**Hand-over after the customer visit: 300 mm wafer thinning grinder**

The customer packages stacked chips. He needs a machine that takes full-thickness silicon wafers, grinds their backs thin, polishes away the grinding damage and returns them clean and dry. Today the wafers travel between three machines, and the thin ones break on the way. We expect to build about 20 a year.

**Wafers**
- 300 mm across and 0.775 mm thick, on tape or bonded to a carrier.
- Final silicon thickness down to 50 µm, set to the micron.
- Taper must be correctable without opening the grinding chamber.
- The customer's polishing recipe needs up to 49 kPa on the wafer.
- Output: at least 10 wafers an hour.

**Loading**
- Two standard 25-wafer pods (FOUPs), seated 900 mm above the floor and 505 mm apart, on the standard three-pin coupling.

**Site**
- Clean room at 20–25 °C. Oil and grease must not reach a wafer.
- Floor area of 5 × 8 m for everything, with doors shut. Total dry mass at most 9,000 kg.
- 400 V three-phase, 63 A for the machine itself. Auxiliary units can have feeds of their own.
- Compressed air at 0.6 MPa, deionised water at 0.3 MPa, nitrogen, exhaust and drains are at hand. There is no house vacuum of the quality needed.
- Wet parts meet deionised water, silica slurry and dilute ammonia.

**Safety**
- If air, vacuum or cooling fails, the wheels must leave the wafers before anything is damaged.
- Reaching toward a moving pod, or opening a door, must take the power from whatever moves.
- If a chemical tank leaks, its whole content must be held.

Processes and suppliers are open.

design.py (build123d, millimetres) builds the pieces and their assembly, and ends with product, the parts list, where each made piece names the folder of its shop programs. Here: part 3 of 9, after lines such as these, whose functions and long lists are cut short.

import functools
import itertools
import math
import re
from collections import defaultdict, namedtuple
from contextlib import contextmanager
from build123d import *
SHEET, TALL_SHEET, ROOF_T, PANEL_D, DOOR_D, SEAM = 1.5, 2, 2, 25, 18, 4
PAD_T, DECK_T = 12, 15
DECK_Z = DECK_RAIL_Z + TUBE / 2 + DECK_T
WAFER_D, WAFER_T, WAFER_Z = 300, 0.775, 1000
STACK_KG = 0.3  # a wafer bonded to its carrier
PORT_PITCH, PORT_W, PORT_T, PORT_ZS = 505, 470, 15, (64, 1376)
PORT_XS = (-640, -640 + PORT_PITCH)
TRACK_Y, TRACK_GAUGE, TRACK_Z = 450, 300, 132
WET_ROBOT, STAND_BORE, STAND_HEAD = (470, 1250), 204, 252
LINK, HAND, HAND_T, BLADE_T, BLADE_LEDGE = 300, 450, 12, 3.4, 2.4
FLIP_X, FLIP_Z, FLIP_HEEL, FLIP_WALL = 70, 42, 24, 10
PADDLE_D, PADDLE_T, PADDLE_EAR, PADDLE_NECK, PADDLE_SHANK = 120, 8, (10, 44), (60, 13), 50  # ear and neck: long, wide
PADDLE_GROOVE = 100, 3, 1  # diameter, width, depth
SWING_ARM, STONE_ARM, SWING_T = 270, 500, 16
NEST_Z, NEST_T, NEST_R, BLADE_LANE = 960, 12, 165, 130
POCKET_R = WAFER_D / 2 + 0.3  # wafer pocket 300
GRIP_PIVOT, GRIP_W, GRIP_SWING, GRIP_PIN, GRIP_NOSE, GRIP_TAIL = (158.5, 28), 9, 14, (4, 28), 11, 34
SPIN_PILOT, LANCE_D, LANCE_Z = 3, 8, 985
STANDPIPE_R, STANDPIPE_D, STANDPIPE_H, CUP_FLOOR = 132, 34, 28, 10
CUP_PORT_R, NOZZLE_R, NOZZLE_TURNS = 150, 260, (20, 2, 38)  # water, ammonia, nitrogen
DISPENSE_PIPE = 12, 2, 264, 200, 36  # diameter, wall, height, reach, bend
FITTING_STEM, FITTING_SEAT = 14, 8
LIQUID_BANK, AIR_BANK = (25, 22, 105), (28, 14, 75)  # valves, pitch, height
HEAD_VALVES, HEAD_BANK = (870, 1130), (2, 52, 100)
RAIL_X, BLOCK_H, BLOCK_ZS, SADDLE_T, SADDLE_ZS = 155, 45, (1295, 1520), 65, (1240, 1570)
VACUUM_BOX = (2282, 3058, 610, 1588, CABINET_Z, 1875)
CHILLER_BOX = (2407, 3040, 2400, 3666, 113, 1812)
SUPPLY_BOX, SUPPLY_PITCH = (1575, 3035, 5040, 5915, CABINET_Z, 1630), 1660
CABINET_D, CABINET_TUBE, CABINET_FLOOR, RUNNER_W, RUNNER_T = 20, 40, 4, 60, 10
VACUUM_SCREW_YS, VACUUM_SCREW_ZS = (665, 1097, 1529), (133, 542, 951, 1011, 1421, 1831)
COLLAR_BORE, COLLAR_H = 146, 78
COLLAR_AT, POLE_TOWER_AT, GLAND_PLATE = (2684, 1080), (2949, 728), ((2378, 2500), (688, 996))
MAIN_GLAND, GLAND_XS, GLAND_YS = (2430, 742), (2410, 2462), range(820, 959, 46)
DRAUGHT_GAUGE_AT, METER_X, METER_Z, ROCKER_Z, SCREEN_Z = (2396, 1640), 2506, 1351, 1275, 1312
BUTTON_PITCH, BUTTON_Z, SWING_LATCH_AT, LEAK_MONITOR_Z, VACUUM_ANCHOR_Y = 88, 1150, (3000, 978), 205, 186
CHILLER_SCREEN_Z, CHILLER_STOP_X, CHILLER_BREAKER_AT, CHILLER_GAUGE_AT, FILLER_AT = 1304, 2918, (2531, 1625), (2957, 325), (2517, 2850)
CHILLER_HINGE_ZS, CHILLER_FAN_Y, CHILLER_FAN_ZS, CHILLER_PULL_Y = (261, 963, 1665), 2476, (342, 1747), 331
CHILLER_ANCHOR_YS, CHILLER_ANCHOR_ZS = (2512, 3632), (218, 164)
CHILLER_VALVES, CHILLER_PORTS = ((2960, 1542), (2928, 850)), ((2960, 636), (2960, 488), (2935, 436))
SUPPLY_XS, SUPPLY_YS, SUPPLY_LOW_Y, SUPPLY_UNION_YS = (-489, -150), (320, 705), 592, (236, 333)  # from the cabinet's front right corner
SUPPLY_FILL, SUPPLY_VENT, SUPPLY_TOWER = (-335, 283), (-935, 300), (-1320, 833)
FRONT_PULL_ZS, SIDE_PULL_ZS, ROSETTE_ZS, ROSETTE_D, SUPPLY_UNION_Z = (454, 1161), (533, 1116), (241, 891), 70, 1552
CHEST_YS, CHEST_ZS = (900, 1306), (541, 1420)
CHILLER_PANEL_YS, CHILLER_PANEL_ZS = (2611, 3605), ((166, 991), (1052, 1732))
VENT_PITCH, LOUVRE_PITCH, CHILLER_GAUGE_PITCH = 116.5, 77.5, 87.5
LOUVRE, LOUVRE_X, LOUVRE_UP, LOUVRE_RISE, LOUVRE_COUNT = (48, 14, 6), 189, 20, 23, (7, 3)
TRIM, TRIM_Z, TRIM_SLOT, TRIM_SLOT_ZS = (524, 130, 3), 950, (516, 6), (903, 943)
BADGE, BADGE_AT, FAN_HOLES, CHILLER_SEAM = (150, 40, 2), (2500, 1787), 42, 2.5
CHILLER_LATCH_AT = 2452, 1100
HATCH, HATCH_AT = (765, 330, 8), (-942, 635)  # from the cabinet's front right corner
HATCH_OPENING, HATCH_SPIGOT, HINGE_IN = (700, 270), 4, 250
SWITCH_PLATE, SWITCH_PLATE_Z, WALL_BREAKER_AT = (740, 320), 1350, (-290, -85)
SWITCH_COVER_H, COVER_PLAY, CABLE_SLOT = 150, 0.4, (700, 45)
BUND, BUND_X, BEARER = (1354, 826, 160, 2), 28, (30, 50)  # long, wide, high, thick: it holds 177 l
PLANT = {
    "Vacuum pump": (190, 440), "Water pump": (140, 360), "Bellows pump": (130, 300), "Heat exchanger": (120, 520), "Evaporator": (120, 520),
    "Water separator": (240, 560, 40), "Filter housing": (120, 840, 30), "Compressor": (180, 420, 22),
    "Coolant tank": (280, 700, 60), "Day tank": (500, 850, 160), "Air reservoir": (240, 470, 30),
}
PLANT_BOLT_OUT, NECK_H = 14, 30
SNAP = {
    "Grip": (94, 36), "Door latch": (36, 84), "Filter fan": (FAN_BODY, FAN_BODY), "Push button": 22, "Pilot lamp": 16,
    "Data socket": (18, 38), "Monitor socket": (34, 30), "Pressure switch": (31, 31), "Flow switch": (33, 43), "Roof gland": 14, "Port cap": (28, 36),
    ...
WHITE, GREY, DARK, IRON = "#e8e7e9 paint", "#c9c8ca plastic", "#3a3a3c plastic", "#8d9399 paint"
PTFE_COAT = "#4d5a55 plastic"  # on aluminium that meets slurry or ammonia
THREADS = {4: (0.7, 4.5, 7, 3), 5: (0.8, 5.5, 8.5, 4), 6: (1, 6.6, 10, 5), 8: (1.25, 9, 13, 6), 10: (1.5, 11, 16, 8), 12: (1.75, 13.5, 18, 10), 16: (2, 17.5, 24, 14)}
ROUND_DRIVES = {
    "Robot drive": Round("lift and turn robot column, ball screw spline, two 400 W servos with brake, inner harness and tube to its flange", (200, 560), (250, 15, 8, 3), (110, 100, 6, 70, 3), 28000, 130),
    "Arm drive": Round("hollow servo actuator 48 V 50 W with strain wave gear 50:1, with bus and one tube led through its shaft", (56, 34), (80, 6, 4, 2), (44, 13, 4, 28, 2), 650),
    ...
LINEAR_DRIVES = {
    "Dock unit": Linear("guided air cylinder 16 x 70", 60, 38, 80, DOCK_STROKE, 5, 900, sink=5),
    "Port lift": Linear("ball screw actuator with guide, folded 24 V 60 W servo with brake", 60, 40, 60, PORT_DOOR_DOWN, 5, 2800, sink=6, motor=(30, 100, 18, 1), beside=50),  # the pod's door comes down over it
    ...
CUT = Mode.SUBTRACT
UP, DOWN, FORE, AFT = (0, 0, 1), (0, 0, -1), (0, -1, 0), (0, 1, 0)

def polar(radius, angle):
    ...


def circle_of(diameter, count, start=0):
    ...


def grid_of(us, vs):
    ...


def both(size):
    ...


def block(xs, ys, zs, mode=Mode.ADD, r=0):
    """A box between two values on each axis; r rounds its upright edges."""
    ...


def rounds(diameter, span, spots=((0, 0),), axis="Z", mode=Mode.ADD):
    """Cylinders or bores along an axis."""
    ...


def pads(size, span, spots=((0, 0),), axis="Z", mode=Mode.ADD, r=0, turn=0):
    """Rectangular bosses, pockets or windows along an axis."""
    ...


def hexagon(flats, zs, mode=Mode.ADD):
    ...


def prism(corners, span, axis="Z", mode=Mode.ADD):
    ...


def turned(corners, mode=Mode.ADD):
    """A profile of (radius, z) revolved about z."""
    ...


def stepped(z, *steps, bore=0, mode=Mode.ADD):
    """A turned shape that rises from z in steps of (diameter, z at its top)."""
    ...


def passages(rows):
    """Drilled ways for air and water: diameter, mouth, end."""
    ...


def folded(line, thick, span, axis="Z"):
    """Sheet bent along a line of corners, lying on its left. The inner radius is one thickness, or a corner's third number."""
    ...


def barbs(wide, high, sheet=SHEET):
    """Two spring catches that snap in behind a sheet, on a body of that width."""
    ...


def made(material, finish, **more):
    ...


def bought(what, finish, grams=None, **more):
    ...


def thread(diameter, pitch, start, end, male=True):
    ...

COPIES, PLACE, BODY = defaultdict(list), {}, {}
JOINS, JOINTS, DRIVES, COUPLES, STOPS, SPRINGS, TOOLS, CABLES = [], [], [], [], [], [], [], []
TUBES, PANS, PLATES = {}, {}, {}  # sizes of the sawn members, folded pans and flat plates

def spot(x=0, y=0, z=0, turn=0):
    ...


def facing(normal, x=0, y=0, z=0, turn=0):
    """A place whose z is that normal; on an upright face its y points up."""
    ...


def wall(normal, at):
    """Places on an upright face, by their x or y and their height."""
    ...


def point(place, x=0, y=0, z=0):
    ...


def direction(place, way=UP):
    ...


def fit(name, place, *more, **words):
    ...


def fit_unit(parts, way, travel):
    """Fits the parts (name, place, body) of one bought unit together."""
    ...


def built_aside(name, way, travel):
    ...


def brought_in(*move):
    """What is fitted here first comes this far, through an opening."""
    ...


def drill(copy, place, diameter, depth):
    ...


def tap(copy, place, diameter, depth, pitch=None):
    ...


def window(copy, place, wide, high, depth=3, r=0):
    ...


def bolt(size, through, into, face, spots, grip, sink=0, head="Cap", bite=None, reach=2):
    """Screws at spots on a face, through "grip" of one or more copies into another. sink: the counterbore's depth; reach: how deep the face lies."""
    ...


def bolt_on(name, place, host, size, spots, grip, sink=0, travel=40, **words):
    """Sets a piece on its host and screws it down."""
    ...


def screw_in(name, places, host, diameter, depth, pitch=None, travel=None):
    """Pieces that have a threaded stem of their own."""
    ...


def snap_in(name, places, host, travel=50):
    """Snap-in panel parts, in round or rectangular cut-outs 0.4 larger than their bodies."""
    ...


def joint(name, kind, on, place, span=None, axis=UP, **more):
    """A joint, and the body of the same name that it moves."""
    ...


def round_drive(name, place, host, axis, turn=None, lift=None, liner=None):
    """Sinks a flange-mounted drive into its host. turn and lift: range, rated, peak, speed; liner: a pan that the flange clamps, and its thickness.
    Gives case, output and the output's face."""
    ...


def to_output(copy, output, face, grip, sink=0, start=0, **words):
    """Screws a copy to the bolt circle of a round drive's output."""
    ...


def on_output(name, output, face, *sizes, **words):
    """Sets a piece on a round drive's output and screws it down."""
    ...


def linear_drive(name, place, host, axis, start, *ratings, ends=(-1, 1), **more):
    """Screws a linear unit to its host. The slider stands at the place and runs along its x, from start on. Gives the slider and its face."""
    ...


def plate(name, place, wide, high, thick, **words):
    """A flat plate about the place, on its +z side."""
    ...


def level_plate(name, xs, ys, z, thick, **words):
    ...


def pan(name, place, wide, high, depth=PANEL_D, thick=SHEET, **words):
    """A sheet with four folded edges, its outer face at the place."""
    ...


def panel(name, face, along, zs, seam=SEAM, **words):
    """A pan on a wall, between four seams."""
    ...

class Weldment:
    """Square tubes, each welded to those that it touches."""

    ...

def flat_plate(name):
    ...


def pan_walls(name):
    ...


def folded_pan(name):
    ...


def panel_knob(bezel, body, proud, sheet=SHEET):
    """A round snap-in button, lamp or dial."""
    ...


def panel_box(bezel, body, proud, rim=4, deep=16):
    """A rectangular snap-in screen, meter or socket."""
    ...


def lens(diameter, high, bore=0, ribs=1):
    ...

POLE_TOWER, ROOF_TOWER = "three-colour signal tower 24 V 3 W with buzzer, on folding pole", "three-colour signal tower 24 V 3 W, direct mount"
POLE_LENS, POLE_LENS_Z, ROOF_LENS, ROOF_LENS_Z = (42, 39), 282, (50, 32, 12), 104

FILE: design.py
@made("mild steel S235", WHITE)
def make_vacuum_unit_floor():
    """Between the posts its edge is turned up, for the anchors' screws"""
    wide, deep, thick = PLATES["Vacuum unit floor"]
    lip, root = 260, wide / 2 - 4 * thick
    with BuildPart() as part:
        pads((wide, deep), (0, thick))
        block((root, wide / 2), both(lip + 1.5 * thick), (0, thick), CUT)
        folded([(root, 0), (wide / 2, 0), (wide / 2, 26)], thick, both(lip), "Y")
    return part.part


@made("steel DC01", WHITE)
def make_switch_plate():
    return folded_pan("Switch plate")


@made("galvanised steel DX51D", "zinc steel")
def make_switch_cover():
    """It keeps hands and leaking water from the switchgear. The cables leave by a slot in its underside"""
    _, high, depth, thick = PANS["Switch cover"]
    with BuildPart() as part:
        pan_walls("Switch cover")
        block(both(CABLE_SLOT[0] / 2), (-high / 2, thick - high / 2), (-depth, CABLE_SLOT[1] - SWITCH_COVER_H), CUT)
    return part.part


@made("mild steel S235", WHITE)
def make_chiller_anchor():
    with BuildPart() as part:
        folded([(0, 253), (0, 0), (58, 0)], 5, both(26), "Y")
        pads((7, 44), (0, 5), grid_of((0,), CHILLER_ANCHOR_ZS), "X", CUT, r=3.4)
        rounds(12, (0, 5), [(38, 0)], mode=CUT)
    return part.part


@bought("snap-in recessed chest handle 178 x 154", "#dcdbdd plastic", 190, material="ABS")
def make_chest_handle():
    body = SNAP["Chest handle"]
    with BuildPart() as part:
        pads((178, 154), (0, 4), r=8)
        pads(body, (-36, 0))
        barbs(body[0], 40)
        pads((132, 104), (-33, 4), mode=CUT, r=6)
        prism([(-10, -6, 3), (10, -6, 3), (10, 8, 3), (-10, 8, 3)], both(68), "X")
        block(both(84), both(10), (4, 8))
        rounds(7, (1.5, 4), grid_of((-77, 0, 77), both(65)), mode=CUT)
    return part.part


@bought("snap-in differential pressure gauge 0 to 500 Pa", "#2a2a2c plastic", 220)
def make_draught_gauge():
    return panel_knob(86, SNAP["Draught gauge"], 3)


@bought("snap-in touch screen 7 inch 24 V 8 W", "#1c1c1e plastic", 600)
def make_touch_screen():
    return panel_box((186, 134), SNAP["Touch screen"], 3, 8, 30)


@bought("snap-in resistivity meter 24 V", "black plastic", 90)
def make_panel_meter():
    return panel_box((80, 30), SNAP["Panel meter"], 4)


@bought("snap-in rocker switch 250 V 10 A", "black plastic", 8)
def make_rocker_switch():
    return panel_box((16, 24), SNAP["Rocker switch"], 3, 2)


@bought("snap-in flush swing latch with lock, 26 x 94", "#dcdbdd paint", 120, material="zinc")
def make_swing_latch():
    body = SNAP["Swing latch"]
    with BuildPart() as part:
        pads((26, 94), (0, 5), r=10)
        pads(body, (-14, 0))
        barbs(body[0], 30)
        pads((16, 52), (5, 7), [(0, 10)], r=5)
        rounds(10, (3, 5), [(0, -28)], mode=CUT)
    return part.part


@bought("snap-in leak monitor 24 V, 98 x 64", "#e8e7e9 plastic", 110)
def make_leak_monitor():
    body = SNAP["Leak monitor"]
    with BuildPart() as part:
        pads((98, 64), (0, 8), r=6)
        pads(body, (-14, 0))
        barbs(body[0], 20)
        pads((11, 18), (6, 8), grid_of((-15, 0, 15), (0,)), mode=CUT)
        rounds(5, (6, 8), grid_of(both(42), both(25)), mode=CUT)
    return part.part


@made("stainless steel 304", "#b9b8ba paint")
def make_exhaust_flange():
    with BuildPart() as part:
        stepped(0, (200, ROOF_T), bore=COLLAR_BORE)
    return part.part


@made("stainless steel 304", "#b9b8ba paint")
def make_exhaust_collar():
    with BuildPart() as part:
        stepped(0, (COLLAR_BORE + 2 * ROOF_T, COLLAR_H), bore=COLLAR_BORE)
    return part.part


@bought(POLE_TOWER, "#dedddf plastic", 420)
def make_pole_tower_stand():
    with BuildPart() as part:
        stepped(0, (94, 7), (22, 70), (17, 215), (24, 227), (POLE_LENS[0], POLE_LENS_Z))
        rounds(58, both(30), [(0, 89)], "X")
        pads((22, 2), (-22, -19), [(0, z) for z in range(242, 271, 7)], "Y", CUT)
    return part.part


@bought(POLE_TOWER, "#10c818 plastic", 30)
def make_pole_tower_green():
    return lens(*POLE_LENS, ribs=4)


@bought(POLE_TOWER, "#dcd010 plastic", 30)
def make_pole_tower_yellow():
    return lens(*POLE_LENS, ribs=4)


@bought(POLE_TOWER, "#dc5a38 plastic", 30)
def make_pole_tower_red():
    return lens(*POLE_LENS, ribs=4)


@bought(ROOF_TOWER, GREY, 120, threads=thread(10, 0.75, 0, -10))
def make_roof_tower_base():
    diameter, high, rod = ROOF_LENS
    cap = ROOF_LENS_Z + 3 * high
    with BuildPart() as part:
        stepped(-10, (10, 0), (26, 22), (diameter, ROOF_LENS_Z), (rod, cap), (diameter, cap + 12))
    return part.part


@bought(ROOF_TOWER, "#10c818 plastic", 30)
def make_roof_tower_green():
    return lens(*ROOF_LENS)


@bought(ROOF_TOWER, "#dcd010 plastic", 30)
def make_roof_tower_yellow():
    return lens(*ROOF_LENS)


@bought(ROOF_TOWER, "#d01014 plastic", 30)
def make_roof_tower_red():
    return lens(*ROOF_LENS)


def louvre(long, wide, high):
    """The hood of one pressed louvre, open toward -y."""
    with BuildPart() as hood:
        prism([(-wide / 2, 0), (wide / 2, 0), (-wide / 2, high)], both(long / 2), "X")
        prism([(-long / 2, 0), (long / 2, 0), (long / 2 - high, high), (high - long / 2, high)], both(wide / 2), "Y", Mode.INTERSECT)
    return hood.part


def louvre_spots():
    low, (columns, rows) = LOUVRE_UP - PANS["Chiller door"][1] / 2, LOUVRE_COUNT
    return grid_of([LOUVRE_X - LOUVRE_PITCH * k for k in range(columns)], [low + LOUVRE_RISE * k for k in range(rows)])


@made("steel DC01", WHITE)
def make_chiller_door():
    hood, spots = louvre(*LOUVRE), louvre_spots()
    with BuildPart() as part:
        pan_walls("Chiller door")
        add([Pos(x, y) * hood for x, y in spots])
        add([Pos(x, y, -SHEET) * hood for x, y in spots], mode=CUT)
    return part.part


def vented_panel(name):
    wide, high, thick = PLATES[name]
    rows = [end * (high / 2 - 55) + 12 * (k - 2.5) for end in both(1) for k in range(6)]
    with BuildPart() as part:
        pads((wide, high), (0, thick), r=2)
        pads((50, 7), (0, thick), grid_of([VENT_PITCH * k for k in range(-3, 4)], rows), mode=CUT)
    return part.part


@made("steel DC01", WHITE)
def make_chiller_lower_panel():
    return vented_panel("Chiller lower panel")


@made("steel DC01", WHITE)
def make_chiller_upper_panel():
    return vented_panel("Chiller upper panel")


@made("acrylic", "#e0dfe1 plastic")
def make_trim_plate():
    with BuildPart() as part:
        pads(TRIM[:2], (0, TRIM[2]))
        pads(TRIM_SLOT, (0, TRIM[2]), [(0, z - TRIM_Z) for z in TRIM_SLOT_ZS], mode=CUT, r=1)
    return part.part


@made("acrylic", "#e0dfe1 plastic")
def make_chiller_badge():
    return flat_plate("Chiller badge")


@made("PP", "white plastic")
def make_supply_hatch():
    """The lid over the day tank. A spigot locates it in the roof"""
    with BuildPart() as part:
        pads(HATCH[:2], (0, HATCH[2]))
        pads([size - 2 for size in HATCH_OPENING], (-HATCH_SPIGOT, 0), r=10)
    return part.part


@made("mild steel S235", WHITE)
def make_bund_wall():
    long, wide, high, thick = BUND
    with BuildPart() as part:
        folded([(-long / 2, -wide / 2), (long / 2, -wide / 2), (long / 2, wide / 2 - thick)], thick, (0, high))
    return part.part


def pocket_pull(wide, high):
    with BuildPart() as part:
        pads((wide + 10, high + 10), (0, 2), r=2)
        pads((wide, high), (-16, 0))
        barbs(wide, 10)
        pads((wide - 6, high - 6), (-14, 2), mode=CUT)
    return part.part


@bought("snap-in pocket pull 88 x 42", GREY, 18, material="ABS")
def make_chiller_pull():
    return pocket_pull(*SNAP["Chiller pull"])


@bought("snap-in pocket pull 88 x 32", "black plastic", 14, material="ABS")
def make_supply_pull():
    return pocket_pull(*SNAP["Supply pull"])


@bought("snap-in fan 80 mm 24 V 3 W with finger guard", "#8c8c8e plastic", 110)
def make_cabinet_fan():
    body = SNAP["Cabinet fan"]
    with BuildPart() as part:
        stepped(-16, (body, 0), (92, 2), bore=78)
        rounds(32, (-16, 2))
        for turn in (0, 45, 90, 135):
            pads((80, 4), (-3, 2), turn=turn)
        barbs(body, 3, 2.5)
    return part.part


@bought("snap-in chiller controller with screen 24 V 8 W", GREY, 700)
def make_chiller_screen():
    return panel_box((198, 148), SNAP["Chiller screen"], 12, 20, 30)


@bought("snap-in main breaker 400 V 20 A, lockable, with earth terminal and terminal shrouds", DARK, 450)
def make_chiller_breaker():
    return panel_box((76, 108), SNAP["Chiller breaker"], 3, 18, 50)


@bought("snap-in pressure gauge 63 mm", GREY, 130)
def make_chiller_gauge():
    return panel_knob(68, SNAP["Chiller gauge"], 3)


@bought("snap-in stop button 22 mm with grey guard ring", GREY, 70)
def make_chiller_stop():
    body = SNAP["Chiller stop"]
    with BuildPart() as part:
        turned([(0, -35), (body / 2, -35), (body / 2, 0), (36, 0), (40, 32), (37, 32), (33, 3), (13, 3), (13, 20), (20, 20), (20, 32, 4), (0, 32)])
        pads((14, 34), (12, 32), grid_of(both(36), (0,)), mode=CUT)
        barbs(body, 3)
    return part.part


@bought("angle ball valve 3/4 inch", "stainless steel", 480, material="stainless steel 316", threads=thread(26, 1, 0, -12))
def make_chiller_valve():
    with BuildPart() as part:
        stepped(-12, (26, 0), (32, 170), (46, 245))
        hexagon(40, (0, 14))
        rounds(38, (-52, 0), [(0, 215)], "Y")
        rounds(14, (0, 34), [(0, 215)], "Y")
        block(both(8), (34, 40), (190, 250))
        rounds(19, (-12, 230), mode=CUT)
        rounds(17, (-52, 0), [(0, 215)], "Y", CUT)
    return part.part


@bought("water connection 3/4 inch with strainer", "stainless steel", 420, material="stainless steel 316", threads=thread(26, 1, 0, -12))
def make_chiller_port():
    with BuildPart() as part:
        stepped(-12, (26, 0), (32, 150))
        hexagon(44, (150, 235))
        rounds(19, (-12, 235), mode=CUT)
    return part.part


@bought("snap-in bulkhead union 1/2 inch with green nut", "#129048 plastic", 45, material="PP")
def make_green_union():
    body = SNAP["Green union"]
    with BuildPart() as part:
        stepped(-12, (body, 0), (36, 5), (22, 22), (32, 50), bore=10)
        barbs(body, 3, ROOF_T)
    return part.part


def foot_bolts(name):
    return grid_of(both(PLANT[name][0] / 2 + PLANT_BOLT_OUT), (0,))


def vessel(diameter, high, neck):
    """An upright vessel on a rectangular foot."""
    with BuildPart() as part:
        pads((diameter + 50, diameter * 0.6), (0, 6), r=8)
        turned([(0, 6), (diameter / 2, 6), (diameter / 2, high, diameter / 5), (neck / 2, high), (neck / 2, high + NECK_H), (0, high + NECK_H)])
    return part.part


def pump(diameter, long):
    """A close-coupled pump on its foot."""
    axis = diameter / 2 + 30
    with BuildPart() as part:
        pads((diameter + 50, long * 0.6), (0, 6), r=8)
        pads((diameter / 2, long / 2), (6, axis))
        rounds(diameter, (-long / 2, long / 4), [(0, axis)], "Y")
        rounds(diameter + 30, (long / 4, long / 2), [(0, axis)], "Y")
        rounds(diameter / 5, (axis, diameter + 80), grid_of(both(diameter / 4), (long * 0.375,)))
    return part.part


@bought("liquid ring vacuum pump 400 V 1.5 kW, 50 m3/h", "#3f5f86 paint", 34000)
def make_vacuum_pump():
    return pump(*PLANT["Vacuum pump"])


@bought("water separator 20 l with level switch", "stainless steel", 11000)
def make_water_separator():
    return vessel(*PLANT["Water separator"])


@bought("filter housing 30 inch with 0.05 micron cartridge", "white plastic", 4200)
def make_filter_housing():
    return vessel(*PLANT["Filter housing"])


@bought("stainless multistage water pump 400 V 750 W", "#3f5f86 paint", 13000)
def make_water_pump():
    return pump(*PLANT["Water pump"])


@bought("scroll compressor 400 V 2.6 kW", "black paint", 31000)
def make_compressor():
    return vessel(*PLANT["Compressor"])


def plate_pack(wide, high):
    with BuildPart() as part:
        pads((wide + 50, 80), (0, 6), r=8)
        pads((wide, high), both(45), [(0, high / 2 + 5)], "Y", r=20)
        rounds(28, (45, 75), grid_of(both(30), (45, 485)), "Y")
    return part.part


@bought("brazed plate heat exchanger 8 kW", "copper", 7500)
def make_heat_exchanger():
    return plate_pack(*PLANT["Heat exchanger"])


@bought("brazed plate evaporator 6 kW with thermostatic expansion valve", "copper", 7900)
def make_evaporator():
    pack = plate_pack(*PLANT["Evaporator"])
    with BuildPart() as part:
        add(pack)
        pads((26, 30), (75, 115), [(-30, 45)], "Y", r=4)
        for diameter, zs in ((16, (60, 80)), (48, (80, 92))):
            rounds(diameter, zs, [(-30, 97)])
    return part.part


@bought("coolant tank 40 l with 2 kW trim heater, thermostat and thermal fuse", "stainless steel", 14000)
def make_coolant_tank():
    return vessel(*PLANT["Coolant tank"])


@bought("HDPE day tank 150 l with level sensor, and a leak sensor at its foot", "white plastic", 14000, material="HDPE")
def make_day_tank():
    return vessel(*PLANT["Day tank"])


@bought("PTFE bellows pump, air driven, 20 l/min", "white plastic", 6500)
def make_bellows_pump():
    return pump(*PLANT["Bellows pump"])

class Cabinet:
    """A welded cabinet. It begins as floor plate, the end wall opposite the door, and roof."""

    def __init__(self, name, box, end, side=CABINET_D, thick=SHEET):
        self.name, self.box = name, box
        x0, x1, y0, y1, z0, z1 = box
        self.xs, self.ys = (x0 + side, x1 - side), (y0 + CABINET_D, y1 - CABINET_D)
        self.front, self.back, self.left, self.right = wall(FORE, y0), wall(AFT, y1), wall((-1, 0, 0), x0), wall((1, 0, 0), x1)
        self.floor = level_plate(name + " floor", self.xs, self.ys, z0, CABINET_FLOOR)
        self.end = panel(f"{name} {end}", getattr(self, end), (x0, x1), (z0, z1), seam=0, depth=CABINET_D, thick=thick, on=self.floor, how="weld")
        self.roof = level_plate(name + " roof", self.xs, self.ys, z1 - ROOF_T, ROOF_T, on=self.end, how="weld")

    def wall(self, name, face, along, **words):
        sheet = panel(f"{self.name} {name}", face, along, self.box[4:], seam=0, depth=CABINET_D, **words)
        JOINS.extend([sheet, end, "weld"] for end in (self.floor, self.roof))
        return sheet

    def runner(self, name, x, ys):
        return level_plate(f"{self.name} {name}", (x - RUNNER_W / 2, x + RUNNER_W / 2), ys, self.box[4] - RUNNER_T, RUNNER_T, on=self.floor, how="weld", way=DOWN, travel=20)

    def under(self, name, runner, x, y, turn=0):
        screw_in(name, [facing(DOWN, x, y, self.box[4] - RUNNER_T, turn)], runner, 12, RUNNER_T)

    def door(self, face, side, host, y, zs):
        """A full-width door on barrel hinges, which sit on the side wall "host"."""
        axis = f"{self.name.lower()} door {len(COPIES[self.name + ' door']) + 1}"
        door = panel(self.name + " door", face, self.box[:2], self.box[4:], seam=0, depth=CABINET_D, body=axis)
        toward = Vector(direction(side(y, 0), (1, 0, 0))).dot(Vector(direction(face(0, 0))))
        for z in zs:
            place = side(y, z, 0 if toward > 0 else 180)
            fixed, moving = fit_unit([("Hinge pin half", place, "frame"), ("Hinge socket half", place, axis)], direction(place), 20)
            JOINS.extend([[fixed, host, "weld"], [moving, door, "weld"]])
        joint(axis, "hinge", "frame", place * Pos(0, 0, 6), [0, 120], (0, -1, 0), holds_by="hand")
        STOPS.append({"joint": axis, "at": 0, "between": [door, self.floor]})
        return door

    def switch_plate(self, side, thick):
        """A pan inside the left wall that carries the switchgear"""
        place = facing((1, 0, 0), self.box[0] + thick + CABINET_D, sum(self.ys) / 2, SWITCH_PLATE_Z)
        return pan("Switch plate", place, *SWITCH_PLATE, CABINET_D, 3, on=side, how="weld")

    def switchgear(self, back, *modules):
        """Two rails on the switch plate, their modules (piece, place along the plate) and their cover"""
        rails = [mount_rail(PLACE[back] * Pos(along, 0), back) for along in both(RAIL_L / 2 + 2)]
        for name, along in modules:
            clip_on(name, PLACE[back] * Pos(along, 0, RAIL_H), rails, travel=140)
        wide, high = (size + 2 * (SHEET + COVER_PLAY) for size in SWITCH_PLATE)
        depth = SWITCH_COVER_H + CABINET_D - 1
        cover = pan("Switch cover", PLACE[back] * Pos(0, -COVER_PLAY, SWITCH_COVER_H), wide, high, depth, travel=depth)
        with brought_in(2 * CABINET_D, 0, 0):
            bolt(4, cover, back, PLACE[back] * facing(AFT, 0, SWITCH_PLATE[1] / 2 + SHEET, -12), grid_of(both(250), (0,)), SHEET, head="Button")

    def stand_in(self, name, x, y):
        """Bolts a pump or vessel to the floor"""
        return bolt_on(name, spot(x, y, self.box[4] + CABINET_FLOOR), self.floor, 8, foot_bolts(name), 6, travel=10, bite=5)

    def bund(self, runners, y, *plant):
        """Two walls, seal-welded to the floor and each other, hold a whole tank. The plant (piece, x) stands inside, over a bearer that is
        seal-welded under the floor and takes its screws in blind threads"""
        (x0, x1, y0, y1, z0, _), (wide, deep), top = self.box, BEARER, self.box[4] + CABINET_FLOOR
        (_, left), (_, right) = runners
        bearer = level_plate("Floor bearer", (left + RUNNER_W / 2, right - RUNNER_W / 2), (y - wide / 2, y + wide / 2), z0 - deep, deep, on=self.floor, how="weld", way=DOWN, travel=20)
        JOINS.extend([bearer, runner, "weld"] for runner, _ in runners)
        with brought_in(0, y1 - y0, 0):
            walls = [fit("Bund wall", spot((x0 + x1) / 2 + BUND_X, (y0 + y1) / 2, top, turn), self.floor, "weld", travel=10) for turn in (0, 180)]
            JOINS.append([*walls, "weld"])
            copies = [fit(name, spot(x, y, top), travel=BUND[2] + 10) for name, x in plant]
            for copy, (name, _) in zip(copies, plant):
                bolt(8, [copy, self.floor], bearer, PLACE[copy] * Pos(0, 0, 6), foot_bolts(name), 6 + CABINET_FLOOR, reach=BUND[2])


def vacuum_unit():
    """Vacuum and treated water for chucks, pads and spindles."""
    x0, x1, y0, y1, z0, z1 = VACUUM_BOX
    (first, middle, last), half = VACUUM_SCREW_YS, CABINET_TUBE / 2
    box, frame = Cabinet("Vacuum unit", VACUUM_BOX, "back", SHEET), Weldment(CABINET_TUBE, 2)
    for (x, side), y in grid_of(((x0 + SHEET + half, -1), (x1 - SHEET - half, 1)), (first, last)):
        post = frame.member("Vacuum unit post", x, y, (z0 + CABINET_FLOOR, z1 - ROOF_T), (side, 0, 0))
        JOINS.extend([post, end, "weld"] for end in (box.floor, box.roof))
    rows = [VACUUM_SCREW_ZS[k] for k in (0, 2, 3, 5)]
    for z in rows:
        frame.member("Vacuum unit rail", x1 - SHEET - half, (first + half, last - half), z, (1, 0, 0))
    size = y1 - y0 - 2 * CABINET_D, z1 - z0, SHEET
    left = plate("Vacuum unit left side", box.left((y0 + y1) / 2, (z0 + z1) / 2) * Pos(0, 0, -SHEET), *size, on=box.floor, how="weld")
    JOINS.append([left, box.roof, "weld"])
    back = box.switch_plate(left, SHEET)
    collar = spot(*COLLAR_AT, z1)
    drill(box.roof, collar, COLLAR_BORE, ROOF_T)
    fit("Exhaust collar", collar * Pos(0, 0, ROOF_T), fit("Exhaust flange", collar, box.roof, "weld"), "weld")
    glands = level_plate("Gland plate", *GLAND_PLATE, z1, 3, on=box.roof, how="weld")
    for x, y, diameter in ((*MAIN_GLAND, 32), *((*at, 14) for at in grid_of(GLAND_XS, GLAND_YS))):
        for sheet in (glands, box.roof):
            drill(sheet, spot(x, y, z1 + 3), diameter, 5)
    for x in (x0 + 49, x1 - 49):
        runner = box.runner("runner", x, box.ys)
        for y, toward in ((y0 + 50, 1), (middle + 2, 0), (y1 - 50, -1)):
            box.under("Cabinet foot", runner, x, y)
            if toward:
                box.under("Small castor", runner, x, y + 110 * toward, -90)
    breaker = PLACE[back] * Pos(*WALL_BREAKER_AT)  # the same as the chiller's, worked from outside the left wall
    window(back, breaker, *[size + 4 for size in SNAP["Chiller breaker"]], r=2)
    snap_in("Chiller breaker", [box.left(*point(breaker)[1:])], left, 60)
    box.switchgear(back, ("Breakers", -95), ("Contactor", 85), ("Contactor", 150), ("Power supply", 260))
    box.stand_in("Vacuum pump", x0 + 210, y1 - 330)
    box.stand_in("Water separator", x1 - 230, y1 - 250)
    box.stand_in("Water pump", x0 + 200, y0 + 230)
    box.stand_in("Filter housing", x1 - 220, y0 + 230)
    door = box.door(box.front, box.left, left, y0 + CABINET_D, (z0 + HINGE_IN, z1 - HINGE_IN))
    right = plate("Vacuum unit right side", box.right((y0 + y1) / 2, (z0 + z1) / 2) * Pos(0, 0, -SHEET), *size)
    frame.bolt(4, right, box.right(0, 0), grid_of((first, last), VACUUM_SCREW_ZS) + grid_of((middle,), rows), SHEET, head="Button")
    snap_in("Chest handle", [box.right(y, z) for y, z in grid_of(CHEST_YS, CHEST_ZS)], right)
    centre = (x0 + x1) / 2
    snap_in("Draught gauge", [box.front(*DRAUGHT_GAUGE_AT)], door)
    for u, v in grid_of(both(37), both(37)):
        drill(door, box.front(*DRAUGHT_GAUGE_AT) * Pos(u, v), 5, SHEET)
    snap_in("Touch screen", [box.front(centre, SCREEN_Z)], door)
    snap_in("Panel meter", [box.front(METER_X, METER_Z)], door)
    snap_in("Rocker switch", [box.front(METER_X, ROCKER_Z)], door)
    snap_in("Push button", [box.front(centre + BUTTON_PITCH * k, BUTTON_Z) for k in (-1, 0, 1)], door)
    snap_in("Swing latch", [box.front(*SWING_LATCH_AT)], door)
    snap_in("Leak monitor", [box.front(centre, LEAK_MONITOR_Z)], door)
    for y in both(VACUUM_ANCHOR_Y):
        place = spot(x1, middle + y + 2)
        with built_aside(f"anchor {len(COPIES['Ribbed anchor']) + 1}", (1, 0, 0), 30):
            bracket = fit("Ribbed anchor", place)
            fit("Anchor rib", place, bracket, "weld")
        bolt(6, [bracket, right], box.floor, place * facing((1, 0, 0), 4), grid_of(both(32), (103,)), 4 + SHEET, head="Button", bite=6)


def chiller():
    x0, x1, y0, y1, z0, z1 = CHILLER_BOX
    box = Cabinet("Chiller", CHILLER_BOX, "back", thick=2.5)
    sides = [(box.wall(name, face, box.ys, thick=2.5), face) for name, face in (("right side", box.right), ("left side", box.left))]
    with brought_in(0, y0 - y1, 0):
        back = box.switch_plate(sides[1][0], 2.5)
    runners = [(box.runner("runner", x, box.ys), x) for x in (x0 + 62, x1 - 62)]
    for runner, x in runners:
        for y in (y0 + 58, y1 - 58):
            box.under("Chiller castor", runner, x, y, 90)
    centre = (x0 + x1) / 2
    with brought_in(0, y0 - y1, 0):
        box.switchgear(back, ("Breakers", -95), *[("Contactor", along) for along in (85, 150, 215)], ("Power supply", 285))
        box.stand_in("Coolant tank", centre, y1 - 230)
        box.stand_in("Water pump", x0 + 200, y0 + 640)
        box.stand_in("Compressor", x0 + 220, y0 + 280)
        for name, y in (("Evaporator", 620), ("Heat exchanger", 300)):
            box.stand_in(name, x1 - 180, y0 + y)
    door = box.door(box.front, box.right, sides[0][0], y0 + CABINET_D, CHILLER_HINGE_ZS)
    snap_in("Swing latch", [box.front(*CHILLER_LATCH_AT)], door)
    middle, wide = sum(CHILLER_PANEL_YS) / 2, CHILLER_PANEL_YS[1] - CHILLER_PANEL_YS[0]
    side, face = sides[0]
    for name, (low, high) in zip(("Chiller lower panel", "Chiller upper panel"), CHILLER_PANEL_ZS):
        place = face(middle, (low + high) / 2)
        window(side, place, wide - 36, high - low - 24, r=5)
        cover = plate(name, place, wide, high - low, SHEET)
        outer = place * Pos(0, 0, SHEET)
        bolt(4, cover, side, outer, grid_of(both(wide / 2 - 8), (0, *both((high - low) / 2 - 48))), SHEET, head="Button")
        snap_in("Chiller pull", [outer * Pos(u, 0) for u in both(CHILLER_PULL_Y)], cover)
    levels = z0 + 12, *itertools.chain(*CHILLER_PANEL_ZS), z1 - 12
    for y, (low, high) in grid_of(CHILLER_PANEL_YS, list(zip(levels[::2], levels[1::2]))):
        window(side, face(y, (low + high) / 2), CHILLER_SEAM, high - low)  # the seams between posts and rails, cut in one sheet
    for fan in snap_in("Cabinet fan", [face(CHILLER_FAN_Y, z) for z in CHILLER_FAN_ZS], side):
        for u, v in grid_of(both(FAN_HOLES), both(FAN_HOLES)):
            drill(side, PLACE[fan] * Pos(u, v), 4.5, 3)
    for y in CHILLER_ANCHOR_YS:
        bracket = fit("Chiller anchor", spot(x1, y), way=(1, 0, 0))
        bolt(6, bracket, side, face(y, 0) * Pos(0, 0, 5), [(0, CHILLER_ANCHOR_ZS[0])], 5, head="Button", bite=6)
    snap_in("Chiller screen", [box.front(centre, CHILLER_SCREEN_Z)], door)
    snap_in("Chiller breaker", [box.front(*CHILLER_BREAKER_AT)], door, 60)
    snap_in("Chiller gauge", [box.front(*CHILLER_GAUGE_AT) * Pos(0, CHILLER_GAUGE_PITCH * k) for k in range(4)], door)
    snap_in("Chiller stop", [box.front(CHILLER_STOP_X, CHILLER_SCREEN_Z)], door)
    fit("Trim plate", box.front(centre, TRIM_Z), door, "glue")
    plate("Chiller badge", box.front(*BADGE_AT), *BADGE, on=door, how="glue")
    screw_in("Chiller valve", [box.back(*at) for at in CHILLER_VALVES], box.end, 26, 3, 1)
    screw_in("Chiller port", [box.back(*at) for at in CHILLER_PORTS], box.end, 26, 3, 1)
    drill(box.roof, spot(*FILLER_AT, z1), 130, ROOF_T)
    fit("Filler cap", spot(*FILLER_AT, z1), box.roof, "snap")


@bought("snap-in filler cap 130 mm", "#e8e7e9 plastic", 60)
def make_filler_cap():
    return panel_knob(146, 129.6, 4, ROOF_T)


def supply_cabinet(shift):
    """Slurry or cleaning chemical: day tank, pump and filter. Its door is on the far side"""
    x0, x1, y0, y1, z0, z1 = size = (SUPPLY_BOX[0] - shift, SUPPLY_BOX[1] - shift, *SUPPLY_BOX[2:])
    box, corner = Cabinet("Supply", size, "front"), spot(x1, y0, z1)
    front, right, left = box.end, box.wall("right side", box.right, box.ys), box.wall("left side", box.left, box.ys)
    runners = [(box.runner("runner", x, box.ys), x) for x in (x0 + 42, x1 - 42)]
    lid = fit("Supply hatch", corner * Pos(*HATCH_AT), box.roof, "rests")
    window(box.roof, PLACE[lid], *HATCH_OPENING, r=10)
    for runner, x in runners:
        for y, toward in ((y0 + 45, 1), (y1 - 38, -1)):
            box.under("Cabinet foot", runner, x, y)
            box.under("Small castor", runner, x, y + 125 * toward, 180 * (x > x0 + 100))
    box.bund(runners, y0 + 400, ("Day tank", x0 + 420), ("Bellows pump", x1 - 540), ("Filter housing", x1 - 250))
    door = box.door(box.back, box.left, left, y1 - CABINET_D, (z0 + HINGE_IN, z1 - HINGE_IN))
    snap_in("Swing latch", [box.back(x1 - 90, 900)], door)
    xs = [x1 + x for x in SUPPLY_XS]
    on_side = lambda low, high: [*[(y0 + y, high) for y in SUPPLY_YS], (y0 + SUPPLY_LOW_Y, low)]
    snap_in("Supply pull", [box.front(x, z) for x, z in grid_of(xs, FRONT_PULL_ZS)], front)
    snap_in("Supply pull", [box.right(y, z) for y, z in on_side(*SIDE_PULL_ZS)], right)
    for sheet, face, spots, diameter in ((front, box.front, grid_of(xs, ROSETTE_ZS), 19), (right, box.right, on_side(*ROSETTE_ZS), 16)):
        for along, z in spots:
            drill(sheet, face(along, z), 6, SHEET)
            for u, v in circle_of(ROSETTE_D, 5, 90):
                drill(sheet, face(along + u, z + v), diameter, SHEET)
    snap_in("Green union", [box.right(y0 + y, SUPPLY_UNION_Z) for y in SUPPLY_UNION_YS], right)
    snap_in("Green union", [corner * Pos(*SUPPLY_FILL)], box.roof)
    drill(box.roof, corner * Pos(*SUPPLY_VENT), COLLAR_BORE, ROOF_T)
    foot = corner * Pos(*SUPPLY_TOWER)
    tap(box.roof, foot, 10, ROOF_T, 0.75)
    lamps = [("Roof tower " + name, foot * Pos(0, 0, ROOF_LENS_Z + ROOF_LENS[1] * k), "frame") for k, name in enumerate(("green", "yellow", "red"))]
    fit_unit([("Roof tower base", foot, "frame"), *lamps], UP, 20)


def cabinets():
    chiller()
    vacuum_unit()
    foot = spot(*POLE_TOWER_AT, VACUUM_BOX[5])
    lamps = [("Pole tower " + name, foot * Pos(0, 0, POLE_LENS_Z + POLE_LENS[1] * k), "frame") for k, name in enumerate(("green", "yellow", "red"))]
    base, *_ = fit_unit([("Pole tower stand", foot, "frame"), *lamps], UP, 20)
    bolt(4, base, "Vacuum unit roof-1", foot * Pos(0, 0, 7), circle_of(78, 2, 90), 7, sink=4)
    for shift in (0, SUPPLY_PITCH):
        supply_cabinet(shift)


# ======== Robots, shuttle and cleaners

TRACK_GUIDE, FEED_GUIDE = "linear ball guide size 25, clean-room grease", "linear roller guide size 30, preloaded, with wipers"
GUIDES = {TRACK_GUIDE: (23, 22, 48, 80, 36), FEED_GUIDE: (28, 26, 60, 98, BLOCK_H)}  # rail wide, high; block wide, long, top
RAIL_HOLES = {TRACK_GUIDE: (6, 60, 9), FEED_GUIDE: (8, 40, 12)}  # ISO 12090-1: screw, pitch, depth of the counterbore
TRACK_RAIL = 820
ROBOT_FOLD, UPPER_ARM_T, FOREARM_T, HAND_HALF, LINK_GROOVE = 115, 45, 40, 32, 28
PADDLE_X = HAND - FLIP_X - ROUND_DRIVES["Arm drive"].output[1]
PADDLE_PORT = PADDLE_X - PADDLE_GROOVE[0] / 2
PADDLE_WAYS = [(3, (0, 0, 0), (PADDLE_PORT + 3, 0, 0)), (2.5, (PADDLE_PORT, 0, PADDLE_T / 2), (PADDLE_PORT, 0, 0.5))]
LANCE_FOOT = DECK_Z - ROUND_DRIVES["Spin motor"].case[1] - 12


def guide_rail(kind, long):
    wide, high, *_ = GUIDES[kind]
    with BuildPart() as part:
        pads((long, wide), (0, high))
        pads((long, 6), (high - 12, high - 6), grid_of((0,), both(wide / 2)), mode=CUT)
    return part.part


def guide_block(kind):
    rail, high, wide, long, top = GUIDES[kind]
    with BuildPart() as part:
        pads((long, wide), (6, top))
        pads((long, rail + 0.06), (0, high + 0.03), mode=CUT)
        pads((long, 5.9), (high - 11.97, high - 6.03), grid_of((0,), both(rail / 2)))
    return part.part


def fit_guide(kind, name, place, host, long, spots, body):
    """A rail has holes at its standard pitch; every second one from each end takes a screw. The blocks then run on over its end, to their spots along it."""
    (size, pitch, sink), (_, high, _, block_long, _) = RAIL_HOLES[kind], GUIDES[kind]
    rail = fit(name + " rail", place)
    count, face = (long - 30) // pitch + 1, place * Pos(0, 0, high)
    holes = [pitch * (k - (count - 1) / 2) for k in range(count)]
    for along in holes:
        drill(rail, face * Pos(along, 0), THREADS[size][1], high)
        drill(rail, face * Pos(along, 0), THREADS[size][2] + 1, sink)
    bolt(size, rail, host, face, [(along, 0) for k, along in enumerate(holes) if min(k, count - 1 - k) % 2 == 0], high, sink)
    return [fit(name + " block", place * Pos(along, 0), way=(1, 0, 0), travel=(long + block_long) / 2 - along + 5, body=body) for along in spots]


@bought(TRACK_GUIDE, "steel", 2500, material="bearing steel 100Cr6")
def make_track_rail():
    return guide_rail(TRACK_GUIDE, TRACK_RAIL)


@bought(TRACK_GUIDE, "steel", 520, material="bearing steel 100Cr6")
def make_track_block():
    return guide_block(TRACK_GUIDE)


def stand_casting():
    high, bore, head = DECK_Z - TRACK_Z - GUIDES[TRACK_GUIDE][4] - DECK_T, STAND_BORE / 2, STAND_HEAD / 2
    with BuildPart() as part:
        turned([(bore, 0), (150, 0), (150, 15), (bore + 10, 15, 8), (bore + 10, high - 42, 8), (head, high - 28), (head, high), (bore, high)])
        pads((70, 100), (0, 130), [(0, 110)], "Y", CUT, r=20)
    return part.part


@made("aluminium A356", WHITE)
def make_robot_stand():
    return stand_casting()


def robot_link(root, thick):
    flank = math.degrees(math.acos((root - 90) / 2 / LINK))
    (a, b), (c, d) = polar(root / 2, flank), polar(45, flank)
    with BuildPart() as part:
        rounds(root, (0, thick))
        rounds(90, (0, thick), [(LINK, 0)])
        prism([(a, -b), (LINK + c, -d), (LINK + c, d), (a, b)], (0, thick))
        pads((LINK - 120, 64), (0, thick - 6), [(LINK / 2 + 5, 0)], mode=CUT, r=12)
        block((-7, LINK), both(7), (0, LINK_GROOVE), CUT, r=6.5)  # way of the next drive's cable
    return part.part


@made("aluminium 6061-T6", "aluminium")
def make_upper_arm():
    return robot_link(124, UPPER_ARM_T)


@made("aluminium 6061-T6", "aluminium")
def make_forearm():
    return robot_link(96, FOREARM_T)


@made("aluminium 6061-T6", "aluminium")
def make_robot_hand():
    with BuildPart() as part:
        prism([(-HAND_HALF, -HAND_HALF, 24), (220, -HAND_HALF, 5), (220, HAND_HALF, 5), (-HAND_HALF, HAND_HALF, 24)], (0, HAND_T))
        rounds(8, (0, HAND_T), mode=CUT)
    return part.part


@made("ceramic Al2O3", "#f1ece0 plastic")
def make_robot_blade():
    tip = POCKET_R + 2.7
    with BuildPart() as part:
        tine = [(185, 32, 4), (250, 32, 40), (290, 60, 40), (HAND + tip, 60), (HAND + tip, 30), (HAND - 50, 30, 29)]
        prism([(x, -y, *r) for x, y, *r in tine] + tine[::-1], (0, BLADE_T))
        with BuildSketch() as beyond:
            with Locations((HAND, 0)):
                Rectangle(2 * tip, 2 * tip, align=(Align.MIN, Align.CENTER))
                Circle(tip, mode=CUT)
        extrude(beyond.sketch, BLADE_T, mode=CUT)
        with BuildPart(mode=Mode.PRIVATE) as pocket:  # the wafer lies on ledges under its outer 3 mm
            turned([(0, 2), (WAFER_D / 2 - 3, 2), (WAFER_D / 2 - 3, BLADE_LEDGE), (POCKET_R, BLADE_LEDGE), (POCKET_R + 0.7, BLADE_T), (0, BLADE_T)])
        add(Pos(HAND, 0) * pocket.part, mode=CUT)
    return part.part


@made("aluminium 6061-T6", "aluminium")
def make_flip_bracket():
    """An angle on the wet robot's wrist. The drive that turns the wafer over sits in its upright leg."""
    with BuildPart() as part:
        block((-FLIP_X, FLIP_HEEL), both(FLIP_Z), (0, FLIP_WALL))
        block((-FLIP_X, FLIP_WALL - FLIP_X), both(FLIP_Z), (0, 2 * FLIP_Z))
        rounds(10, (0, FLIP_WALL), mode=CUT)  # for cable and vacuum tube
    return part.part


@made("aluminium 6061-T6", "aluminium")
def make_vacuum_paddle():
    """Vacuum comes through the drive's hollow shaft to a ring groove, which holds the wafer by its taped side."""
    (ear, across), (neck, waist), (ring, wide, deep), top = PADDLE_EAR, PADDLE_NECK, PADDLE_GROOVE, PADDLE_T / 2
    with BuildPart() as part:
        half = [(0, across / 2, 2), (ear, across / 2, 2), (ear, waist / 2, 3.5), (neck, waist / 2, 20), (neck + 30, PADDLE_SHANK / 2, 20), (PADDLE_X, PADDLE_SHANK / 2)]
        prism([(x, -y, *r) for x, y, *r in half] + half[::-1], both(top))
        rounds(PADDLE_D, both(top), [(PADDLE_X, 0)])
        fillet(part.edges().filter_by(Axis.Z).filter_by_position(Axis.X, PADDLE_X - PADDLE_D / 2, PADDLE_X), 20)
        with Locations((PADDLE_X, 0, top - deep / 2)):
            Cylinder((ring + wide) / 2, deep, mode=CUT)
            Cylinder((ring - wide) / 2, deep)
        passages(PADDLE_WAYS)
    return part.part


def stud_post(diameter, high):
    """A post with an M16 stud, a relief at its shoulder, and two spanner flats."""
    with BuildPart() as part:
        turned([(0, -14), (6.5, -14), (8, -12.5), (8, -3.15), (6.5, -3.15), (6.5, 0), (diameter / 2, 0), (diameter / 2, high), (0, high)])
        pads((10, diameter), (12, 32), grid_of(both(diameter / 2 + 3), (0,)), mode=CUT)
    return part.part


@made("stainless steel 303", "stainless steel", threads=thread(16, 2, 0, -14))
def make_station_post():
    return stud_post(45, NEST_Z - DECK_Z)


@made("stainless steel 303", "stainless steel", threads=thread(16, 2, 0, -14))
def make_shuttle_post():
    return stud_post(40, NEST_Z - DECK_Z - LINEAR_DRIVES["Shuttle unit"].high)


def slotted_dish(profile):
    """A dish with drain holes, and a lane along x for the robot's blade."""
    with BuildPart() as part:
        turned(profile)
        pads((400, BLADE_LANE), (NEST_T, 60), mode=CUT)
        rounds(60, (0, NEST_T), circle_of(160, 6), mode=CUT)
    return part.part


def edge_nest():
    ledge = WAFER_Z - NEST_Z
    return slotted_dish([(0, 0), (NEST_R, 0), (NEST_R, ledge + 8), (POCKET_R + 6, ledge + 8), (POCKET_R, ledge + 2), (POCKET_R, ledge), (144, ledge), (144, NEST_T, 3), (0, NEST_T)])


@made("PVDF", "#efe9d8 plastic")
def make_centring_nest():
    return edge_nest()


@made("PVDF", "#efe9d8 plastic")
def make_spin_chuck():
    (radius, z), slot, top = GRIP_PIVOT, both(GRIP_W / 2 + 0.2), WAFER_Z - NEST_Z + 8
    with BuildPart() as part:
        add(edge_nest())
        rounds(ROUND_DRIVES["Spin motor"].output[0] + 0.1, (0, SPIN_PILOT), mode=CUT)
        rounds(LANCE_D + 2, (0, NEST_T), mode=CUT)
        for side in both(1):
            block(slot, (side * (radius - 5), side * NEST_R), (0, top), CUT)
            rounds(5.2, (0, top), grid_of(both(slot[1] - 1.8), (side * (radius - 3.2),)), mode=CUT)  # corner reliefs
            block(slot, (side * 140, side * NEST_R), (top - 8, top), CUT)
            for end in both(1):
                block((end * GRIP_PIN[1] / 2, end * 90), (side * (radius - 5), side * (NEST_R + 15)), (z - 8, top), CUT, r=3.5)
            rounds(GRIP_PIN[0], both(GRIP_PIN[1] / 2 + 1), [(side * radius, z)], "X", CUT)
    return part.part


@made("PEEK", "#b9a88c plastic")
def make_edge_grip():
    """It hangs open. As the chuck spins its tail flies out, and its nose presses the wafer's edge onto the ledge."""
    ledge = WAFER_Z - NEST_Z - GRIP_PIVOT[1]
    shut = [(2, ledge + 5, 2), (-GRIP_NOSE, ledge + 5, 1), (-GRIP_NOSE, ledge), (-3, ledge, 2)]
    head = [(*tuple(Vector(u, v).rotate(Axis.Z, -GRIP_SWING))[:2], *r) for u, v, *r in shut]
    with BuildPart() as part:
        prism([(-5, -GRIP_TAIL, 2), (7, -GRIP_TAIL, 2), (7, 0, 20), *head, (-5, 5 * math.tan(math.radians(GRIP_SWING / 2)), 5)], both(GRIP_W / 2))
        rounds(GRIP_PIN[0] + 0.1, both(GRIP_W / 2), mode=CUT)
    return part.part


@bought("ISO2338 4x28", "stainless steel", material="stainless steel 316")
def make_grip_pin():
    with BuildPart() as part:
        rounds(GRIP_PIN[0], (0, GRIP_PIN[1]))
    return part.part


@made("stainless steel 316", "stainless steel", threads=thread(LANCE_D, 0.75, 0, 24))
def make_rinse_lance():
    """It stands in the spin motor's hollow shaft, and sprays the wafer's underside."""
    with BuildPart() as part:
        stepped(0, (LANCE_D, LANCE_Z - LANCE_FOOT), bore=LANCE_D - 3)
    return part.part


def cup_blank():
    with BuildPart() as part:
        turned([(30, 0), (200, 0), (200, 75), (184, 110), (176, 110), (192, 73), (192, CUP_FLOOR, 6), (38, CUP_FLOOR, 4), (38, STANDPIPE_H), (30, STANDPIPE_H)])
    return part.part


@made("PP", "#e4e0d2 plastic")
def make_splash_cup():
    """The drain is flush with the floor. The exhaust draws through a standpipe, which the chuck roofs over."""
    with BuildPart() as part:
        add(cup_blank())
        rounds(STANDPIPE_D, (CUP_FLOOR, STANDPIPE_H), [(0, STANDPIPE_R)])
        rounds(25, (0, STANDPIPE_H), [(-CUP_PORT_R, 0), (0, STANDPIPE_R)], mode=CUT)
    return part.part


def swing_arm(long):
    with BuildPart() as part:
        prism([(-22, -22, 20), (long + 34, -34, 30), (long + 34, 34, 30), (-22, 22, 20)], (0, SWING_T))
    return part.part


@made("aluminium 6061-T6", PTFE_COAT)
def make_swing_arm():
    return swing_arm(SWING_ARM)


def tool_disc(diameter):
    with BuildPart() as part:
        stepped(-12, (8, 0), (24, 18), (diameter, 40))
        for turn in (0, 60, 120):
            pads((diameter, 5), (36, 40), mode=CUT, turn=turn)
    return part.part


@bought("PVA disc brush 80 mm on M8 stem", "#dfe8f2 plastic", 70, threads=thread(8, 1.25, 0, -12))
def make_brush():
    return tool_disc(80)


@made("stainless steel 316", "stainless steel")
def make_dispense_pipe():
    diameter, thick, high, reach, bend = DISPENSE_PIPE
    with BuildPart() as part:
        with BuildLine(Plane.XZ) as way:
            FilletPolyline((0, 0), (0, high), (reach, high), radius=bend)
        with BuildSketch():
            Circle(diameter / 2)
            Circle(diameter / 2 - thick, mode=CUT)
        sweep(path=way.line)
    return part.part


@bought("compression fitting for 12 mm tube, with ferrule, nut and sealed M12x1 stem", "stainless steel", 70, material="stainless steel 316", threads=thread(12, 1, 0, -FITTING_STEM))
def make_pipe_fitting():
    with BuildPart() as part:
        stepped(-FITTING_STEM, (12, 0), (18, 14))
        hexagon(22, (0, 7))
        hexagon(22, (14, 30))
        stepped(-FITTING_STEM, (8, FITTING_SEAT), (DISPENSE_PIPE[0], 30), mode=CUT)
    return part.part


@bought("silicon wafer 300 mm", "#59607a paint", 125, material="crystal silicon", prop=True)
def make_wafer():
    with BuildPart() as part:
        rounds(WAFER_D, (0, WAFER_T))
        prism([(WAFER_D / 2 - 1, 0), (WAFER_D / 2 + 1, -2), (WAFER_D / 2 + 1, 2)], (0, WAFER_T), mode=CUT)
    return part.part


def valve_bank(count, pitch, high):
    long = count * pitch + 60
    with BuildPart() as part:
        pads((long, 90), (0, 20))
        pads((pitch - 2, 80), (20, high), [(pitch * (k - (count - 1) / 2), 0) for k in range(count)])
    return part.part


@bought("valve terminal with filter regulator and 28 solenoid valves 24 V 1 W", "#4a6f9c plastic", 3900)
def make_air_valve_bank():
    return valve_bank(*AIR_BANK)


@bought("two electro-pneumatic regulators 24 V 4 W on a manifold, vacuum to pressure, -80 to +60 kPa, with sensors and relief valves", "#4a6f9c plastic", 1300)
def make_head_regulator():
    return valve_bank(*HEAD_BANK)


@bought("PFA manifold with 25 diaphragm valves, their solenoid pilots 24 V 1 W and seven vacuum switches", "white plastic", 6600)
def make_liquid_valve_bank():
    return valve_bank(*LIQUID_BANK)


@bought("air reservoir 20 l, 10 bar, with check valve", "stainless steel", 9000)
def make_air_reservoir():
    return vessel(*PLANT["Air reservoir"])


def lay_wafer(holder, place):
    fit("Wafer", place, holder, "rests", travel=10)


def dispense_pipes(places, host, depth):
    """The fittings are screwed in first. Each pipe is pushed straight in and aimed, and the nut then swages the ferrule onto it."""
    for place, fitting in zip(places, screw_in("Pipe fitting", places, host, 12, depth, 1)):
        fit("Dispense pipe", place * Pos(0, 0, FITTING_SEAT), fitting, "crimp", travel=30)


def robot(name, place, host, heading):
    """Lifting column and two links, folded. Gives the wrist's output and its face, whose x points toward "heading"."""
    x, y, _ = point(place)
    _, output, face = round_drive("Robot drive", place, host, name + " column", ([-120, 220], 60, 150, 240), ([-60, 240], 700, 1800, 300))
    link = on_output("Upper arm", output, spot(x, y, point(face)[2], heading + ROBOT_FOLD), UPPER_ARM_T, 25, 60)
    _, output, face = round_drive("Arm drive", PLACE[link] * spot(LINK, 0, UPPER_ARM_T, -2 * ROBOT_FOLD), link, name + " elbow", ([0, 150], 8, 23, 300))
    link = on_output("Forearm", output, face, FOREARM_T, 30, 90)
    _, output, face = round_drive("Arm drive", PLACE[link] * spot(LINK, 0, FOREARM_T, ROBOT_FOLD), link, name + " wrist", ([-100, 100], 8, 23, 300))
    return output, face


def blade_hand(output, face):
    """The dry robot carries the wafer by its edge."""
    hand = on_output("Robot hand", output, face, HAND_T, 5, 90)
    screw_in("Presence sensor", [face * facing((-1, 0, 0), -HAND_HALF, 0, HAND_T / 2)], hand, 8, 10, 1)  # maps the wafers
    blade = bolt_on("Robot blade", face * Pos(0, 0, HAND_T), hand, 5, grid_of((202,), both(18)), BLADE_T, head="Button", bite=6)
    TOOLS.append({"on": blade, "at": point(face, HAND, 0, HAND_T + BLADE_LEDGE), "payload_kg": STACK_KG})


def flip_hand(output, face):
    """The wet robot turns the wafer over: its ground side is down on the polishing pad, and up again in the cleaner."""
    bracket = on_output("Flip bracket", output, face * Rot(0, 0, 180), FLIP_WALL, start=90)
    _, shaft, nose = round_drive("Arm drive", face * facing((1, 0, 0), FLIP_X, 0, FLIP_Z, 90), bracket, "wet robot flip", ([0, 180], 8, 23, 300))
    paddle = fit("Vacuum paddle", face * Pos(HAND - PADDLE_X, 0, FLIP_Z), shaft, way=(1, 0, 0))
    to_output(paddle, shaft, nose, PADDLE_EAR[0], start=90)
    TOOLS.append({"on": paddle, "at": point(PLACE[paddle], PADDLE_X, 0, PADDLE_T / 2), "payload_kg": STACK_KG})


def robot_track(frame):
    x, top = sum(PORT_XS) / 2, TRACK_Z + GUIDES[TRACK_GUIDE][4]
    bed = level_plate("Track plate", (x - 450, x + 450), (TRACK_Y - 225, TRACK_Y + 225), TRACK_Z - 20, 20)
    frame.bolt(6, bed, spot(x, TRACK_Y, TRACK_Z), grid_of(both(400), both(200)), 20)
    blocks = []
    for y in both(TRACK_GAUGE / 2):
        blocks += fit_guide(TRACK_GUIDE, "Track", spot(x, TRACK_Y + y, TRACK_Z), bed, TRACK_RAIL, both(110), "track")
    slider, face = linear_drive("Track drive", spot(x, TRACK_Y, TRACK_Z), bed, "track", -PORT_PITCH / 2, 350, 1000, 800)
    carriage = plate("Track carriage", face, 320, 360, DECK_T, on=slider)
    for under in (slider, *blocks):
        bolt(6, carriage, under, spot(*point(PLACE[under])[:2], top + DECK_T), [(-17.5, -17.5), (17.5, 17.5)], DECK_T, sink=7, bite=7)
    pedestal = bolt_on("Robot stand", face * Pos(0, 0, DECK_T), carriage, 8, circle_of(276, 3, 90), 15, bite=10)
    track_chain(frame, carriage)
    blade_hand(*robot("dry robot", spot(x, TRACK_Y, DECK_Z), pedestal, -90))
